Our burn-in customers keep asking for a test socket for the 100-lead quad flat pack (JEDEC MS-022: 20 x 14 mm body, 0.65 mm pitch, 30 leads on each long side and 20 on each short one, 23.2 x 17.2 mm over the leads). They solder dozens onto one board, run the chips in an oven at 125 °C for days, then swap in the next lot. We'd sell about 5,000 a year. I want it to cost us under $25 each, with the tooling spread over four years.

Chips go in and out from straight above, by hand or by a loader that only moves up and down. The loader presses flat on the socket's top, and its four pins need round holes there: 2.8 mm, 4 mm deep, on 40 x 34 mm centres. Nobody should have to push harder than 70 N. Keep it within 53 x 46 mm on the board and 23 mm above it. Oven air has to reach the chip from above and below. A socket should last 5,000 chips. Each lead carries 0.5 A through no more than 100 milliohms, and neighbours must hold off 500 V AC for a minute.

The boards are already laid out, 1.6 mm thick. Every lead has a 0.7 mm plated hole, stepping inner, middle, outer along each side. Those rows are 21.1, 25.1 and 29.1 mm apart between the long sides, and 27.1, 31.1 and 35.1 between the short ones. There are also four plain 1.6 mm holes on 39 x 21.6 mm centres. Soldering is by wave at 260 °C. We're an ordinary connector firm: machining, presses, moulding and assembly here, and the usual outside houses for plating, etching, castings, springs, sheet metal, rubber and printed parts.

**Design reasoning**

**One push, a hundred leads**

The lead toes stand (23.2 − 20) / 2 = 1.6 mm outside the chip's body. For a chip to drop in from above, every contact must stand farther out than that when open, then come back over a foot about 0.8 mm long. The push may be 70 N, so each contact gets at most 0.7 N, less its share of whatever returns the mechanism. Each chip takes two openings, one in and one out, so 5,000 chips mean 10,000 openings.

A hinged lid that presses the leads down is the obvious layout. It needs a latch and a swinging motion, which a loader that only moves up and down can't give, and it shuts the oven air off the chip's top. I choose a frame with a loading window that slides straight down and opens all the contacts. Released, it rises and the contacts close by their own spring.

**A spring that fits in 0.65 mm**

A contact bent from strip flexes across its thickness. At this pitch it could be about 0.4 mm wide and 0.2 mm thick. A flat blank standing on edge, 0.2 mm thick and 0.65 mm deep, is (0.2 × 0.65³) / (0.4 × 0.2³) = 17 times stiffer over the same length. It needs no bending, so I take the blank.

Its spring needs about 13 mm of length. Upright and straight, that would add some 10 mm to the height and make 30 mm against the 23 allowed. Laid outward in one run from 4.1 mm beyond the body, it would reach 17.1 mm, so the socket would be at least 54.2 x 48.2 mm. Folded into a C only 3.1 mm high, it fits both limits.

The C carries an arm to the lead and a lever beside it. Pushing the lever outward turns both by about 9.8°, or 0.17 rad, about a point inside the C. The tip sits 6.9 mm inside that point and 7.6 mm above it, so it swings up and out. Its nose moves from 0.5 to about 1.9 mm beyond the body, past the toes at 1.6.

That turn strains the spring's edges by 0.17 × 0.325 / 13 = 0.4% on average, and I estimate 0.58% at the worst bend. Phosphor bronze yields at about 0.5%, so the contact is mill-hardened beryllium copper, gold plated. I take C17200 in temper TM06, which yields at 930 MPa or more, or 930 / 131,000 = 0.71%.

The tip is stamped 0.25 mm lower than the seat. On a lead 0.15 mm thick it lifts 0.40 mm, and at an estimated 0.75 N/mm it presses with 0.30 N. A second jaw under the lead would touch both its faces, but it adds metal, gold and a finer die to 500,000 contacts a year. At $25 a socket I press the lead onto the moulded seat instead.

**Cams, guides and stops**

Four cams under the cover drive the levers, each lever in its own 0.36 mm groove. The cam is an arc of 7 mm radius. It meets the lever at 44.5° and has steepened to about 65° at full stroke, so it wedges harder as the springs push back. At rest it stands about 0.2 mm clear and takes none of the contact force.

With the cams clear, the contacts can't lift the cover all the way, so four coil springs do it. Each is 0.4 mm stainless wire, 4 mm outside, with 12 active turns, giving about 0.4 N/mm. Compressed by 2.0 mm at rest and 4.7 mm when pressed, the four give 3.2 N and 7.5 N.

The cover could be guided and held by moulded claws. But the loader's pins want four hard-wearing holes in the corners, so I need metal there anyway. Four stainless bushings take the pins in their tops and slide in the base by their stems. The stems are 3.12 mm in reamed 3.2 mm bores. Bores ending at the base's deck would be 2.7 mm long and allow 0.08 / 2.7, or 1.7° of tilt. Bosses that rise into the cover make them 7.2 mm long, which cuts it to 0.6°.

A bought M2x4 screw in each stem's end meets the base from below and is the upper stop. After 2.7 mm the cover lands on the deck, so no push can overbend the contacts.

**Landing a chip under the tips**

Wedges at the seat's corners centre the chip by its end leads, with 0.07 mm of play a side. They are upright for the last 1.3 mm, so the chip is centred before it passes the open tips. Above that they slope back to catch a badly dropped chip. With the chip hard over and the contact at one side of its slit, the tip still covers 0.15 mm of a 0.3 mm lead.

An 18.2 x 12.2 mm opening under the chip, and a 0.5 mm gap under the base, let air in from below.

**Resin that meets the solder wave**

The base sees 260 °C solder at the tails. PBT melts at about 225 °C. Glass-filled PPS (PPS-GF40) melts at about 280 °C and stays stiff in the oven, so base and cover are both PPS-GF40. Along the moulding flow it grows perhaps 7 ppm/K more than the board. Over 100 K, a locating peg 22.3 mm from the centre then moves 0.016 mm, with 0.05 mm of room in its hole. Across the flow it grows more, so the fit when hot is to be tested.

**Tooling for 5,000**

Milling 100 pairs of 0.25 mm slits and 300 narrow holes into each base would never meet the price, so base and cover are injection moulded. The base's combs come from laminated steel inserts. Everything pulls straight, most walls have 0.6° of draft, and the thick corners are cored to 1.6 mm skins. In the cover, the mould halves shut on each other along the notches, whose sides get 3°.

The contacts come from a progressive die. The three kinds differ only at the tail, so one die with changeable tail punches makes them all. Etching would save the die, but it leaves a ridged edge where tip and lever rub. Bushings are turned from 303 bar and springs are coiled outside.

**Putting it together**

Contacts go into the base first, from above, pushed on the 1.1 mm of bar that stands out past the lever. Two barbed lugs hold each one, and the tail hangs free in its hole. Springs follow. The bushings are pressed into the cover, then the cover is lowered while a comb steers the levers into their grooves. With the cover held down, the screws go in from below to 0.2 N m. Each socket is then cycled and tested with a dummy chip.

**Check against the brief**

- Outline: met, 47.5 x 41.5 mm against 53 x 46. Height above the board: met, 20.5 mm against 23.
- Loading from above: not met for the longest leads, and to be tested once the cams are changed. The noses open to about 1.9 mm against nominal toes at 1.6. With the cover tilted by all its play I estimate 1.8 mm, and the longest leads may reach 1.84, so they could then touch. Before release the cams must be changed to open the noses past those leads even at full tilt. Cams that meet the levers at 41° should do that, but they turn the contacts about 10.6°. The worst bend would then strain by 0.58 × 10.6 / 9.8 = 0.63%, too near the strip's 0.71% for 10,000 openings. So a longer or slimmer C, which still presses the lead with 0.30 N, has to be worked out along with the cams. The model doesn't have this change yet: its cams still open the noses to about 1.9 mm.
- Loader holes: met, 2.8 mm by 4 mm deep on 40 x 34 mm.
- Board: met. The tails' rows are 2 × (7 + 3.55) = 21.1, then 25.1 and 29.1 mm apart between the long sides, and 6 mm more between the short ones. Tails are 0.45 mm across for 0.7 mm holes, and the 1.5 mm pegs stand on 39 x 21.6 mm. Tails reach 3 mm below the board's top face, and pegs 1 mm longer find their holes first.
- Push: estimated at 52 N against 70 with the present cams. Wider opening adds to it, so it is to be tested with the new ones.
- 125 °C and the solder wave: the materials suit both; to be tested.
- Air: there is a path above and below; the chip's temperature is to be measured.
- 5,000 chips: to be tested.
- 0.5 A and 100 milliohms: I estimate 27 milliohms in the metal; the joint at the lead is to be tested.
- 500 V: neighbours stand 0.45 mm apart, 0.40 at worst in the slits, and about 0.3 if two levers lean towards each other in their grooves; to be tested.
- Cost at 5,000 a year: not costed. Quotes must show whether it stays under $25 with the tooling spread over 20,000 sockets. The single-sided contact, the shared die and the double-duty bushings serve it.

The weak spots are these:

- The narrowest leads, 0.22 mm, are covered by only 0.11 + 0.10 − 0.135 = 0.075 mm at their worst position, less their own error of place. The guides or tips must be changed to cover more.
- A thick lead with a short foot may be touched at its toe's edge, so the nose's place has to be settled with the new C.
- On the thinnest lead, friction may leave only 0.20 N. The new C must leave enough for the 100 milliohms.
- One finger at the cover's edge can bind the stems until it lets go. Loading by hand needs longer or slicker guides, still to be worked out.
- The tightest bushing fit loads the resin to an estimated 84 MPa, which a weld line may not bear. Its interference must be cut before release.
- Once the socket is soldered, its screws can't be reached unless the board gets 4.5 mm holes under them. The present layout has none, so a thread lock that stands the oven has to be chosen.
- A socket with worn contacts is replaced whole.

design.py (build123d, millimetres) builds the pieces and their assembly, and ends with product, the parts list, where each made piece names the folder of its shop programs. Its other words: bodies: what moves as one, the first standing still; joins: how the copies of a body hold; joints: a tree, each at 0 in the pose drawn; flexible: thin and springy; stops: copies that meet at the end of a range; followers: pushed along until they touch; springs: their two ends; order: each copy with the way it comes from, and how far; show: about six seconds of the product at work; flexes: a piece that bends as the hinge; part_of: the larger machine; yearly: how many are made in a year; spec: the ratings, loads, sizes and flows of such a product.

FILE: design.py
"""Open-top burn-in socket for a QFP100. Pushing the cover down cams 100 contacts open."""
from math import cos, radians, sin, tan

from build123d import *


# Chip: JEDEC MS-022 QFP100, lead span 23.2 x 17.2
CHIP_L, CHIP_W, PITCH = 20, 14, 0.65
LONG_ROW, SHORT_ROW = 30, 20
LEAD_W, LEAD_PLAY = 0.3, 0.07  # leads may be 0.22 to 0.4 wide
# A row: the way it faces, the chip's edge, its count. Sizes that end in _U run outward from that edge.
ROWS = [(0, CHIP_L / 2, SHORT_ROW), (90, CHIP_W / 2, LONG_ROW),
        (180, CHIP_L / 2, SHORT_ROW), (270, CHIP_W / 2, LONG_ROW)]

# Outline, and heights over the pegs' ends
LENGTH, WIDTH, CORNER_R, DRAFT = 47.5, 41.5, 2, 0.6
TAIL_Z, BOARD_Z, UNDER_Z, FLOOR_Z = 1, 4, 4.5, 6.8  # tails' ends, board face, underside and floor
DECK_Z, SEAT_Z, COMB_Z, GUIDE_Z, TOP_Z = 11.5, 17.1, 18.4, 21.5, 24.5
STROKE = 2.7
SKIRT_Z = DECK_Z + STROKE
RESIN = "PPS-GF40"

# Base
ISLAND_L, ISLAND_W, ISLAND_CHAMFER = 30, 24, 1
VENT_L, VENT_W, VENT_R, VENT_TAPER = 18.2, 12.2, 2, 10
DIMPLE_D, DIMPLE_DEPTH = 1, 0.1
BAY_U, BAY_MARGIN = 3.3, 0.9
RIDGE_FOOT_U, RIDGE_TOP_U = 2.2, 2.5
SLIT_W, SLIT_DEPTH = 0.25, 0.7  # guide a contact's arm and bar
GUIDE_FRONT_U, GUIDE_BACK_U, GUIDE_TIP = 0.5, 1.7, (0.4, 0.6)
BOSS_D, BOSS_Z, BOSS_PLAY = 5, 16, 0.2  # bosses that lengthen the bushings' guide bores
BASE_CORE, BASE_CORE_AT, CORE_R, SKIN = (4.2, 10.4), (14.1, 14), 0.8, 1.6
ISLAND_CORE_D, ISLAND_CORE_AT = 2.6, (12.5, 9.4)
STANDOFF_D, PEG_D, PEG_CHAMFER = 3, 1.5, 0.4  # pegs for board holes of 1.6

# Cover
WINDOW_L, WINDOW_W, WINDOW_R, EDGE_R = 30.4, 24.4, 1.2, 0.5
NOTCH_Z, NOTCH_DRAFT = 21.5, 3  # the mould's halves shut on each other along the notches' sides
COVER_CORE, COVER_CORE_AT = (4.2, 5.2), (13.9, 16.5)
CAM_BACK_U, CAM_R, CAM_ANGLE = 8.8, 7, 44.5  # the cam's slope where it first meets a lever
RIB_OFFSET, GROOVE_W, GROOVE_Z = (0.6, -0.5), 0.36, 17.8  # ribs on the cam, between the levers
RING_D, RING_DEPTH, PIT_D, PIT_DEPTH, RING_SPAN = 3.2, 0.3, 1.5, 0.8, 18
PANEL_L, PANEL_W, FIELD_D, PANEL_Y, PANEL_DEPTH = 23, 2.8, 5, 16.8, 0.2

# Bushings: pressed into the cover, flush with its top. Their stems slide in the base
POST_SPAN_X, POST_SPAN_Y = 40, 34
RIM_D, RIM_PLAY, RIM_CHAMFER = 5.8, 0.1, 0.1
BORE_D, BORE_DEPTH, BORE_CHAMFER, DRILL_POINT = 2.8, 4, 0.2, 140  # for the loader's pins
RIM_T, SHANK_HOLE, STEM_HOLE, LEAD_IN, LEAD_IN_L = 0.8, 4.5, 3.2, 0.15, 0.4
SHANK_D, STEM_D = SHANK_HOLE + 0.02, STEM_HOLE - 0.08  # press and running fit in reamed holes
SHANK_Z = BOSS_Z + STROKE + BOSS_PLAY
# A straight knurl on the shank, DIN 82 RAA, drawn plain at its crests, keeps the bushing from turning with its screw
KNURL_D, KNURL_PITCH, KNURL_L, KNURL_RAMP, NECK_L = SHANK_HOLE + 0.08, 0.5, 1.5, 0.1, 1

# Screws in the stems' ends, ISO 7045 M2x4: their heads meet the base from below, as the cover's upper stop
SCREW_D, SCREW_L, HEAD_D, HEAD_H, HEAD_R, CROSS = 2, 4, 4, 1.6, 0.9, (2, 0.5)
SCREW_Z, RELIEF_D = UNDER_Z + HEAD_H + STROKE, 4.5
TAP_DRILL, TAP_DEPTH, DRILL_DEPTH, TAP_CHAMFER = 1.6, 5, 6.2, 0.1

# Return springs
SPRING_D, WIRE_D, SPRING_COILS, SPRING_FREE = 4, 0.4, 12, 16.7
POCKET_D, SPRING_SPAN_X, SPRING_SPAN_Y = 4.4, 39, 21.6
SPRING_FITTED = NOTCH_Z - FLOOR_Z

# Contacts: 0.75 N/mm at the tip, which presses a lead onto the seat with 0.3 N
STRIP_T, BLEND, END_R, BEND_R = 0.2, 0.15, 0.2, 0.4
NOSE_U, TIP_W, BROW_U, THROAT_Z, ARM_W = 0.5, 0.35, 1.4, 17.75, 0.9
HUMP_U, HUMP_RAMP, HUMP_END_U, HUMP_Z = 3.7, 0.3, 5.2, 19.3
PRELOAD = 0.25  # the seat moves the fitted tip up and outward by this; it is drawn as stamped, into the seat
BAR_END_U, BAR_H, ROOT_U, SLOT_W = 12.5, 0.6, 10.8, 0.45
BOW_U, BOW_W, BOW_H, BOW_R = 4.1, 0.65, 3.1, 1.5  # C-spring
THROAT_U, ELBOW_U, KNEE_U, LAP_U, ARM_Z = 2.1, 4.8, 6.7, 7.4, 13.3  # bends of the arm
HIP_U, HIP_Z, WAIST_U = 11.4, 14.5, 10.4  # the lever's back slopes out to a hip, and is undercut below it
LEVER_U, LEVER_Z, LEVER_W, LEVER_R, CROOK_U = 9.6, 18.5, 0.8, 0.35, 10.1
LUGS_U, LUG_W, LUG_H, BARB, BARB_LEAD = (10.4, 11.9), 0.7, 2.2, 0.08, 0.8
TAIL_W, TAIL_PLAY = 0.4, 0.05
# Board pattern: holes of 0.7 in rows 21.1, 25.1, 29.1 and 27.1, 31.1, 35.1 apart
TAILS_U = INNER_U, MIDDLE_U, OUTER_U = 3.55, 5.55, 7.55
FLEX_U, FLEX_Z, SWING = 7.4, 9.3, 9.8  # the arm's swing, taken about one point inside the C-spring

POSTS = GridLocations(POST_SPAN_X, POST_SPAN_Y, 2, 2).locations
SPRINGS = GridLocations(SPRING_SPAN_X, SPRING_SPAN_Y, 2, 2).locations


def level(z):
    return Plane.XY.offset(z)


def corners(at):
    return GridLocations(2 * at[0], 2 * at[1], 2, 2)


def row_place(angle, edge):
    return Rot(0, 0, angle) * Pos(edge, 0)


def row_width(count, margin):
    return (count - 1) * PITCH + 2 * margin


# The contacts' places, by tail: along each row the three tails follow in turn
SITES = {tail_u: [row_place(angle, edge) * Pos(0, (i - (count - 1) / 2) * PITCH)
                  for angle, edge, count in ROWS for i in range(first, count, len(TAILS_U))]
         for first, tail_u in enumerate(TAILS_U)}


def base_hollows():
    """All that opens to the base's underside."""
    with BuildPart() as hollows:
        with BuildSketch(level(SEAT_Z)):  # air opening under the chip
            RectangleRounded(VENT_L, VENT_W, VENT_R)
        extrude(amount=UNDER_Z - SEAT_Z, taper=-VENT_TAPER)
        with BuildSketch(level(DECK_Z - SKIN)), corners(BASE_CORE_AT):
            RectangleRounded(*BASE_CORE, CORE_R)
        extrude(amount=UNDER_Z - DECK_Z + SKIN, taper=-DRAFT)
        with BuildSketch(level(SCREW_Z)), Locations(POSTS):  # room for the screws' heads
            Circle(RELIEF_D / 2)
        extrude(amount=UNDER_Z - SCREW_Z, taper=-DRAFT)
        with BuildSketch(level(SEAT_Z - SKIN)), corners(ISLAND_CORE_AT):
            Circle(ISLAND_CORE_D / 2)
        extrude(amount=UNDER_Z - SEAT_Z + SKIN, taper=-DRAFT)
    return hollows.part


def contact_room(tail_u):
    """Slits for arm and bar, two holes whose ends the lugs' barbs bite, and one that leaves the tail free."""
    outward = (Align.MIN, Align.CENTER)
    with BuildPart() as room:
        with BuildSketch(level(COMB_Z - SLIT_DEPTH)), Locations((RIDGE_FOOT_U, 0)):
            Rectangle(BAY_U, SLIT_W, align=outward)
        with BuildSketch(level(FLOOR_Z)), Locations((BAY_U, 0)):
            Rectangle(BAR_END_U + BLEND - BAY_U, SLIT_W, align=outward)
        extrude(amount=SLIT_DEPTH, taper=-DRAFT)
        for u, width in [(tail_u, TAIL_W + 2 * TAIL_PLAY)] + [(u, LUG_W) for u in LUGS_U]:
            with BuildSketch(level(UNDER_Z)), Locations((u, 0)):
                Rectangle(width, SLIT_W)
        extrude(amount=FLOOR_Z - UNDER_Z)
    return room.part


def corner_guide():
    """Upright as high as the combs, then two slopes that rise to a tip over its outer corner."""
    back = Vector(CHIP_L / 2 + GUIDE_BACK_U, CHIP_W / 2 + GUIDE_BACK_U)
    foot = [at - row_width(count, LEAD_W / 2 + LEAD_PLAY) / 2 for at, count in zip(back, (LONG_ROW, SHORT_ROW))]
    with BuildPart() as guide:
        for z in SEAT_Z, COMB_Z, GUIDE_Z:
            lean = (z - SEAT_Z) * tan(radians(DRAFT))
            with BuildSketch(level(z)), Locations(back - (lean, lean)):
                Rectangle(*(GUIDE_TIP if z == GUIDE_Z else [side - 2 * lean for side in foot]), align=Align.MAX)
        loft(ruled=True)
    return guide.part


def make_base():
    with BuildPart() as base:
        with BuildSketch(level(UNDER_Z)):
            RectangleRounded(LENGTH, WIDTH, CORNER_R)
        extrude(amount=DECK_Z - UNDER_Z, taper=DRAFT)
        with BuildSketch(level(DECK_Z)) as island:
            Rectangle(ISLAND_L, ISLAND_W)
            chamfer(island.vertices(), ISLAND_CHAMFER)
        extrude(amount=COMB_Z - DECK_Z, taper=DRAFT)

        # A bay for each row, and the seat, with a sloping ridge left between them
        for angle, edge, count in ROWS:
            place, width = row_place(angle, edge), row_width(count, BAY_MARGIN)
            with BuildSketch(Plane(place).offset(FLOOR_Z + SLIT_DEPTH)), Locations((BAY_U, 0)):
                Rectangle(WIDTH / 2, width, align=(Align.MIN, Align.CENTER))
            extrude(amount=COMB_Z, taper=-DRAFT, mode=Mode.SUBTRACT)
            with BuildSketch(Plane(place * Plane.XZ.location)):
                Polygon((-edge, SEAT_Z), (RIDGE_FOOT_U, SEAT_Z), (RIDGE_TOP_U, COMB_Z), (-edge, COMB_Z), align=None)
            extrude(amount=width / 2, both=True, mode=Mode.SUBTRACT)

        # Corner guides: wedges with upright backs, relieved for the chip's body. They centre it by its end leads
        guide = corner_guide()
        add([guide, guide.mirror(Plane.XZ), guide.mirror(Plane.YZ), guide.rotate(Axis.Z, 180)])
        with BuildSketch(level(SEAT_Z)):
            Rectangle(CHIP_L + 2 * GUIDE_FRONT_U, CHIP_W + 2 * GUIDE_FRONT_U)
        extrude(amount=GUIDE_Z - SEAT_Z, taper=-DRAFT, mode=Mode.SUBTRACT)
        with Locations((CHIP_L / 2, 0, SEAT_Z)):
            Hole(DIMPLE_D / 2, DIMPLE_DEPTH)

        # Combs, and holes for lugs and tails
        for tail_u in TAILS_U:
            room = contact_room(tail_u)
            with Locations(SITES[tail_u]):
                add(room, mode=Mode.SUBTRACT)

        # The bushings' guides and the spring pockets
        with BuildSketch(level(DECK_Z)), Locations(POSTS):
            Circle(BOSS_D / 2)
        extrude(amount=BOSS_Z - DECK_Z, taper=DRAFT)
        with Locations(level(BOSS_Z)), Locations(POSTS):
            Hole(STEM_HOLE / 2)
        with BuildSketch(level(FLOOR_Z)), Locations(SPRINGS):
            Circle(POCKET_D / 2)
        extrude(amount=DECK_Z, taper=-DRAFT, mode=Mode.SUBTRACT)
        add(base_hollows(), mode=Mode.SUBTRACT)

        # Stand-offs under the springs; their pegs find the board before the tails do
        with BuildSketch(level(UNDER_Z)), Locations(SPRINGS):
            Circle(STANDOFF_D / 2)
        extrude(amount=BOARD_Z - UNDER_Z, taper=DRAFT)
        with BuildSketch(level(BOARD_Z)), Locations(SPRINGS):
            Circle(PEG_D / 2)
        extrude(amount=-BOARD_Z, taper=DRAFT)
        chamfer(base.edges().group_by(Axis.Z)[0], PEG_CHAMFER)
    return base.part


def notch_section(shift):
    """Room for the arms inside the cam and for the levers outside it; shifted, the cam gives its ribs' crests.

    The cam is an arc that steepens as the springs' force grows. It touches the lever as stamped; the fitted one stands clear.
    """
    slope, reach = radians(CAM_ANGLE), CAM_R + LEVER_R
    with BuildSketch() as section:
        Polygon((0, SKIRT_Z), (WIDTH / 2, SKIRT_Z), (WIDTH / 2, NOTCH_Z), (0, NOTCH_Z), align=None)
        with Locations((LEVER_U - reach * sin(slope), LEVER_Z + reach * cos(slope))), Locations(shift):
            Circle(CAM_R, mode=Mode.SUBTRACT)
        Polygon((0, SKIRT_Z), (HIP_U, SKIRT_Z), (HIP_U, GROOVE_Z), (CAM_BACK_U, GROOVE_Z),
                (CAM_BACK_U - BLEND, TOP_Z - SKIN), (0, TOP_Z - SKIN), align=None)
    return section.sketch


def make_cover():
    with BuildPart() as cover:
        with BuildSketch(level(SKIRT_Z)):
            RectangleRounded(LENGTH, WIDTH, CORNER_R)
        extrude(amount=TOP_Z - SKIRT_Z, taper=DRAFT)
        with BuildSketch(level(TOP_Z)):
            RectangleRounded(WINDOW_L, WINDOW_W, WINDOW_R)
        extrude(amount=SKIRT_Z - TOP_Z, taper=-DRAFT, mode=Mode.SUBTRACT)
        fillet(cover.edges().group_by(Axis.Z)[-1], EDGE_R)

        # Over each row: a notch with its cam, and ribs that keep each lever in a groove of its own
        for angle, edge, count in ROWS:
            place = row_place(angle, edge)
            notch = (RIB_OFFSET, SKIRT_Z, row_width(count, BAY_MARGIN), 1, NOTCH_DRAFT)
            grooves = ((0, 0), GROOVE_Z, GROOVE_W, count, DRAFT)
            for shift, z, width, copies, draft in notch, grooves:
                with BuildPart(mode=Mode.SUBTRACT):
                    with BuildSketch(Plane(place).offset(z)), GridLocations(0, PITCH, 1, copies):
                        Rectangle(WIDTH, width)
                    extrude(amount=TOP_Z - z, taper=draft)
                    with BuildSketch(Plane(place * Plane.XZ.location)):
                        add(notch_section(shift))
                    extrude(amount=WIDTH / 2, both=True, mode=Mode.INTERSECT)

        # Cored corners, pockets for springs and bosses, and the bushings' seats
        with BuildSketch(level(TOP_Z - SKIN)), corners(COVER_CORE_AT):
            RectangleRounded(*COVER_CORE, CORE_R)
        with BuildSketch(level(NOTCH_Z)), Locations(SPRINGS):
            Circle(POCKET_D / 2)
        with BuildSketch(level(SHANK_Z)), Locations(POSTS):
            Circle(BOSS_D / 2 + BOSS_PLAY)
        extrude(amount=SKIRT_Z - TOP_Z, taper=-DRAFT, mode=Mode.SUBTRACT)
        with Locations(level(TOP_Z)), Locations(POSTS):
            CounterBoreHole(SHANK_HOLE / 2, RIM_D / 2 + RIM_PLAY, RIM_T)

        # Ringed recesses and the two marking fields
        with Locations(level(TOP_Z)), GridLocations(POST_SPAN_X, RING_SPAN, 2, 2):
            CounterBoreHole(PIT_D / 2, RING_D / 2, RING_DEPTH, PIT_DEPTH)
        with BuildSketch(level(TOP_Z)):
            with Locations((0, PANEL_Y)):
                Rectangle(PANEL_L, PANEL_W)
            with Locations((0, -PANEL_Y)):
                Circle(FIELD_D / 2)
        extrude(amount=-PANEL_DEPTH, mode=Mode.SUBTRACT)
    return cover.part


def contact_edges(tail_u):
    """The blank's edges in turn, each a list of corners: outward, up, radius."""
    heel, tail = INNER_U - TAIL_W / 2, tail_u - TAIL_W / 2
    lug_z, bar_z, bow_z = FLOOR_Z - LUG_H, FLOOR_Z + BAR_H, FLOOR_Z + BAR_H + SLOT_W
    bow_top, tip_z, lever_top = bow_z + BOW_H, SEAT_Z - PRELOAD, LEVER_Z + LEVER_R
    barb = [(LUG_W / 2, FLOOR_Z, 0), (LUG_W / 2, lug_z + BARB_LEAD + BARB, 0), (LUG_W / 2 + BARB, lug_z + BARB_LEAD, 0),
            (LUG_W / 2 - BLEND, lug_z, BLEND)]
    inner, outer = [[(at - u, z, r) for u, z, r in barb] + [(at + u, z, r) for u, z, r in barb[::-1]] for at in LUGS_U]
    return {
        "throat": [(NOSE_U, tip_z, BLEND), (NOSE_U + TIP_W, tip_z, BLEND), (THROAT_U, THROAT_Z, BEND_R),
                   (ELBOW_U, THROAT_Z, BEND_R), (KNEE_U, ARM_Z, ARM_W),
                   (CROOK_U, ARM_Z, BEND_R), (WAIST_U - BOW_W, bow_top, BEND_R), (BOW_U, bow_top, BOW_R)],
        "slot": [(BOW_U, bow_z, BOW_R), (ROOT_U, bow_z, END_R), (ROOT_U, bar_z, END_R), (heel, bar_z, BLEND)],
        "heel": ([(heel, FLOOR_Z, BLEND), (tail, FLOOR_Z, 0)] if tail > heel else []) + [(tail, TAIL_Z, BLEND)],
        "tail": [(tail + TAIL_W, TAIL_Z, BLEND), (tail + TAIL_W, FLOOR_Z, 0), *inner[:3]],
        "lugs": inner[3:] + outer[:-3],
        "toe": [*outer[-3:], (BAR_END_U, FLOOR_Z, BLEND)],
        # The bar's top stands out past the lever, over the outer lug: the contact is pressed in by this shoulder
        "mouth": [(BAR_END_U, bow_z + BOW_W, BLEND),
                  *[(BOW_U + BOW_W, z, BOW_R - BOW_W) for z in (bow_z + BOW_W, bow_top - BOW_W)],
                  (WAIST_U, bow_top - BOW_W, ARM_W), (HIP_U, HIP_Z, BEND_R)],
        "lap": [(LEVER_U + LEVER_W / 2, lever_top, LEVER_R), (LEVER_U - LEVER_W / 2, lever_top, LEVER_R),
                (CROOK_U, ARM_Z + ARM_W, BEND_R), (LAP_U, ARM_Z + ARM_W, BEND_R), (HUMP_END_U, HUMP_Z, ARM_W),
                (HUMP_U + HUMP_RAMP, HUMP_Z, BEND_R), (HUMP_U, COMB_Z, END_R), (BROW_U, COMB_Z, BEND_R)],
    }


def make_contact(tail_u):
    outline = sum(contact_edges(tail_u).values(), [])
    with BuildPart() as contact:
        with BuildSketch(Plane.XZ) as blank:
            Polygon(*[(u, z) for u, z, _ in outline], align=None)
            for u, z, radius in outline:
                if radius:
                    fillet(blank.vertices().sort_by_distance((u, z))[0], radius)
        extrude(amount=STRIP_T / 2, both=True)
    return contact.part


def drilled(diameter, depth, z, way):
    """Half the section of a blind hole's end: the rim of its cone, then the point."""
    return [(diameter / 2, z + way * depth), (0, z + way * (depth + diameter / 2 / tan(radians(DRILL_POINT / 2))))]


def make_bushing():
    """Its top is at z = 0. Its length sets the cover's rest height."""
    knurl, shoulder, end = -RIM_T - NECK_L, SHANK_Z - TOP_Z, SCREW_Z - TOP_Z
    with BuildPart() as bushing:
        with BuildSketch(Plane.XZ):
            Polygon(*drilled(BORE_D, BORE_DEPTH, 0, -1)[::-1], (BORE_D / 2, -BORE_CHAMFER), (BORE_D / 2 + BORE_CHAMFER, 0),
                    (RIM_D / 2 - RIM_CHAMFER, 0), (RIM_D / 2, -RIM_CHAMFER), (RIM_D / 2, -RIM_T),
                    (SHANK_D / 2, -RIM_T), (SHANK_D / 2, knurl + KNURL_RAMP), (KNURL_D / 2, knurl),
                    (KNURL_D / 2, knurl - KNURL_L), (SHANK_D / 2, knurl - KNURL_L - KNURL_RAMP),
                    (SHANK_D / 2, shoulder + LEAD_IN_L), (SHANK_D / 2 - LEAD_IN, shoulder),
                    (STEM_D / 2, shoulder), (STEM_D / 2, end + LEAD_IN_L), (STEM_D / 2 - LEAD_IN, end),
                    (SCREW_D / 2 + TAP_CHAMFER, end), (SCREW_D / 2, end + TAP_CHAMFER), (SCREW_D / 2, end + TAP_DEPTH),
                    (TAP_DRILL / 2, end + TAP_DEPTH), *drilled(TAP_DRILL, DRILL_DEPTH, end, 1), align=None)
        revolve(axis=Axis.Z)
    return bushing.part


def make_screw():
    with BuildPart() as screw:
        with BuildSketch():
            Circle(HEAD_D / 2)
        extrude(amount=HEAD_H)
        fillet(screw.edges().sort_by(Axis.Z)[-1], HEAD_R)
        with BuildSketch():
            Circle(SCREW_D / 2)
        extrude(amount=-SCREW_L)
        with BuildSketch(level(HEAD_H)):
            Rectangle(*CROSS)
            Rectangle(*CROSS, rotation=90)
        extrude(amount=-HEAD_R, mode=Mode.SUBTRACT)
    return screw.part


def make_spring():
    with BuildPart() as spring:
        with BuildSketch():
            Circle(SPRING_D / 2)
            Circle(SPRING_D / 2 - WIRE_D, mode=Mode.SUBTRACT)
        extrude(amount=SPRING_FITTED)
    return spring.part


if __name__ == "__main__":
    inner, middle, outer = map(make_contact, TAILS_U)
    bushing, screw, spring = make_bushing(), make_screw(), make_spring()
    assembly = Compound(children=[
        make_base(),  # Base-1
        make_cover(),  # Cover-1
        *[place * inner for place in SITES[INNER_U]],  # Inner contact
        *[place * middle for place in SITES[MIDDLE_U]],  # Middle contact
        *[place * outer for place in SITES[OUTER_U]],  # Outer contact
        *[place * Pos(0, 0, TOP_Z) * bushing for place in POSTS],  # Bushing
        *[place * Pos(0, 0, SCREW_Z) * Rot(180, 0, 0) * screw for place in POSTS],  # Screw
        *[place * Pos(0, 0, FLOOR_Z) * spring for place in SPRINGS],  # Spring
    ])

CONTACTS = {f"{kind} contact-{n}": place for kind, tail_u in zip(("Inner", "Middle", "Outer"), TAILS_U)
            for n, place in enumerate(SITES[tail_u], 1)}
BUSHINGS = [f"Bushing-{n}" for n, _ in enumerate(POSTS, 1)]
SCREWS = [f"Screw-{n}" for n, _ in enumerate(POSTS, 1)]
SPRINGS_AT = {f"Spring-{n}": place.position for n, place in enumerate(SPRINGS, 1)}
UP, DOWN = [0, 0, 1], [0, 0, -1]

product = {
    "name": "QFP100 open-top burn-in socket",
    "yearly": 5000,
    "pieces": {
        "Base": {"folder": "base", "material": RESIN, "finish": "black plastic"},
        "Cover": {"folder": "cover", "material": RESIN, "finish": "black plastic"},
        "Inner contact": {"folder": "inner_contact", "material": "beryllium copper", "finish": "gold", "flexible": True},
        "Middle contact": {"folder": "middle_contact", "material": "beryllium copper", "finish": "gold", "flexible": True},
        "Outer contact": {"folder": "outer_contact", "material": "beryllium copper", "finish": "gold", "flexible": True},
        "Bushing": {"folder": "bushing", "material": "stainless steel 303", "finish": "stainless steel"},
        "Screw": {"bought": f"ISO7045 M{SCREW_D}x{SCREW_L}", "finish": "stainless steel"},
        "Spring": {"folder": "spring", "material": "stainless steel 304", "finish": "stainless steel"},
    },
    "bodies": {"base": ["Base-1"], "cover": ["Cover-1", *BUSHINGS, *SCREWS], **{f"{copy} arm": [copy] for copy in CONTACTS}},
    # The contacts hold by their barbs; the bushings' rims take the springs' force
    "joins": [[copy, "Base-1", "press"] for copy in CONTACTS] + [[copy, "Cover-1", "press"] for copy in BUSHINGS],
    "joints": [{"name": "push", "type": "slide", "on": "base", "moves": "cover", "at": [0, 0, DECK_Z],
                "axis": DOWN, "range": [0, STROKE]},
               # Each contact is a leaf spring: bar and tail stay in the base, and the C bends along its whole length
               *[{"name": f"{copy} swing", "type": "hinge", "on": "base", "moves": f"{copy} arm", "flexes": copy,
                  "at": (place * Pos(FLEX_U, 0, FLEX_Z)).position, "axis": place.y_axis.direction, "range": [0, SWING]}
                 for copy, place in CONTACTS.items()]],
    "stops": [{"joint": "push", "at": 0, "between": ["Screw-1", "Base-1"]},  # all four heads bear
              {"joint": "push", "at": STROKE, "between": ["Cover-1", "Base-1"]}],
    "followers": [{"joint": f"{copy} swing", "between": [copy, "Cover-1"], "toward": -1} for copy in CONTACTS],
    "springs": [{"copy": copy, "from": ["base", [at.X, at.Y, FLOOR_Z]], "to": ["cover", [at.X, at.Y, NOTCH_Z]]}
                for copy, at in SPRINGS_AT.items()],
    "order": [{"put": ["Base-1"]},
              {"put": list(CONTACTS), "from": UP, "travel": 25},  # one at a time
              {"put": list(SPRINGS_AT), "from": UP, "travel": 20},
              {"group": "cover", "steps": [{"put": ["Cover-1"]}, {"put": BUSHINGS, "from": UP, "travel": 20}]},
              {"put": ["@cover"], "from": UP, "travel": 15},
              {"put": SCREWS, "from": DOWN, "travel": 10}],
    "show": [{"move": {"push": STROKE}, "seconds": 1.5}, {"move": {"push": 0}, "seconds": 1.5}] * 2,
    "part_of": "burn-in board",  # soldered in by its tails
    "spec": {"size": [LENGTH, WIDTH, TOP_Z], "grams": 37, "range_c": [-60, 150],
             "mates": [["Base-1", "QFP100 seat, JEDEC MS-022", [0, 0, SEAT_Z], UP],
                       ["Base-1", "burn-in board pattern", [0, 0, BOARD_Z], DOWN]],
             "work": [{"drive": "push", "by": "hand", "out": "Inner contact-1 swing", "travel": 9.5}],
             "loads": [{"joint": "push", "newtons": 70}]},
}
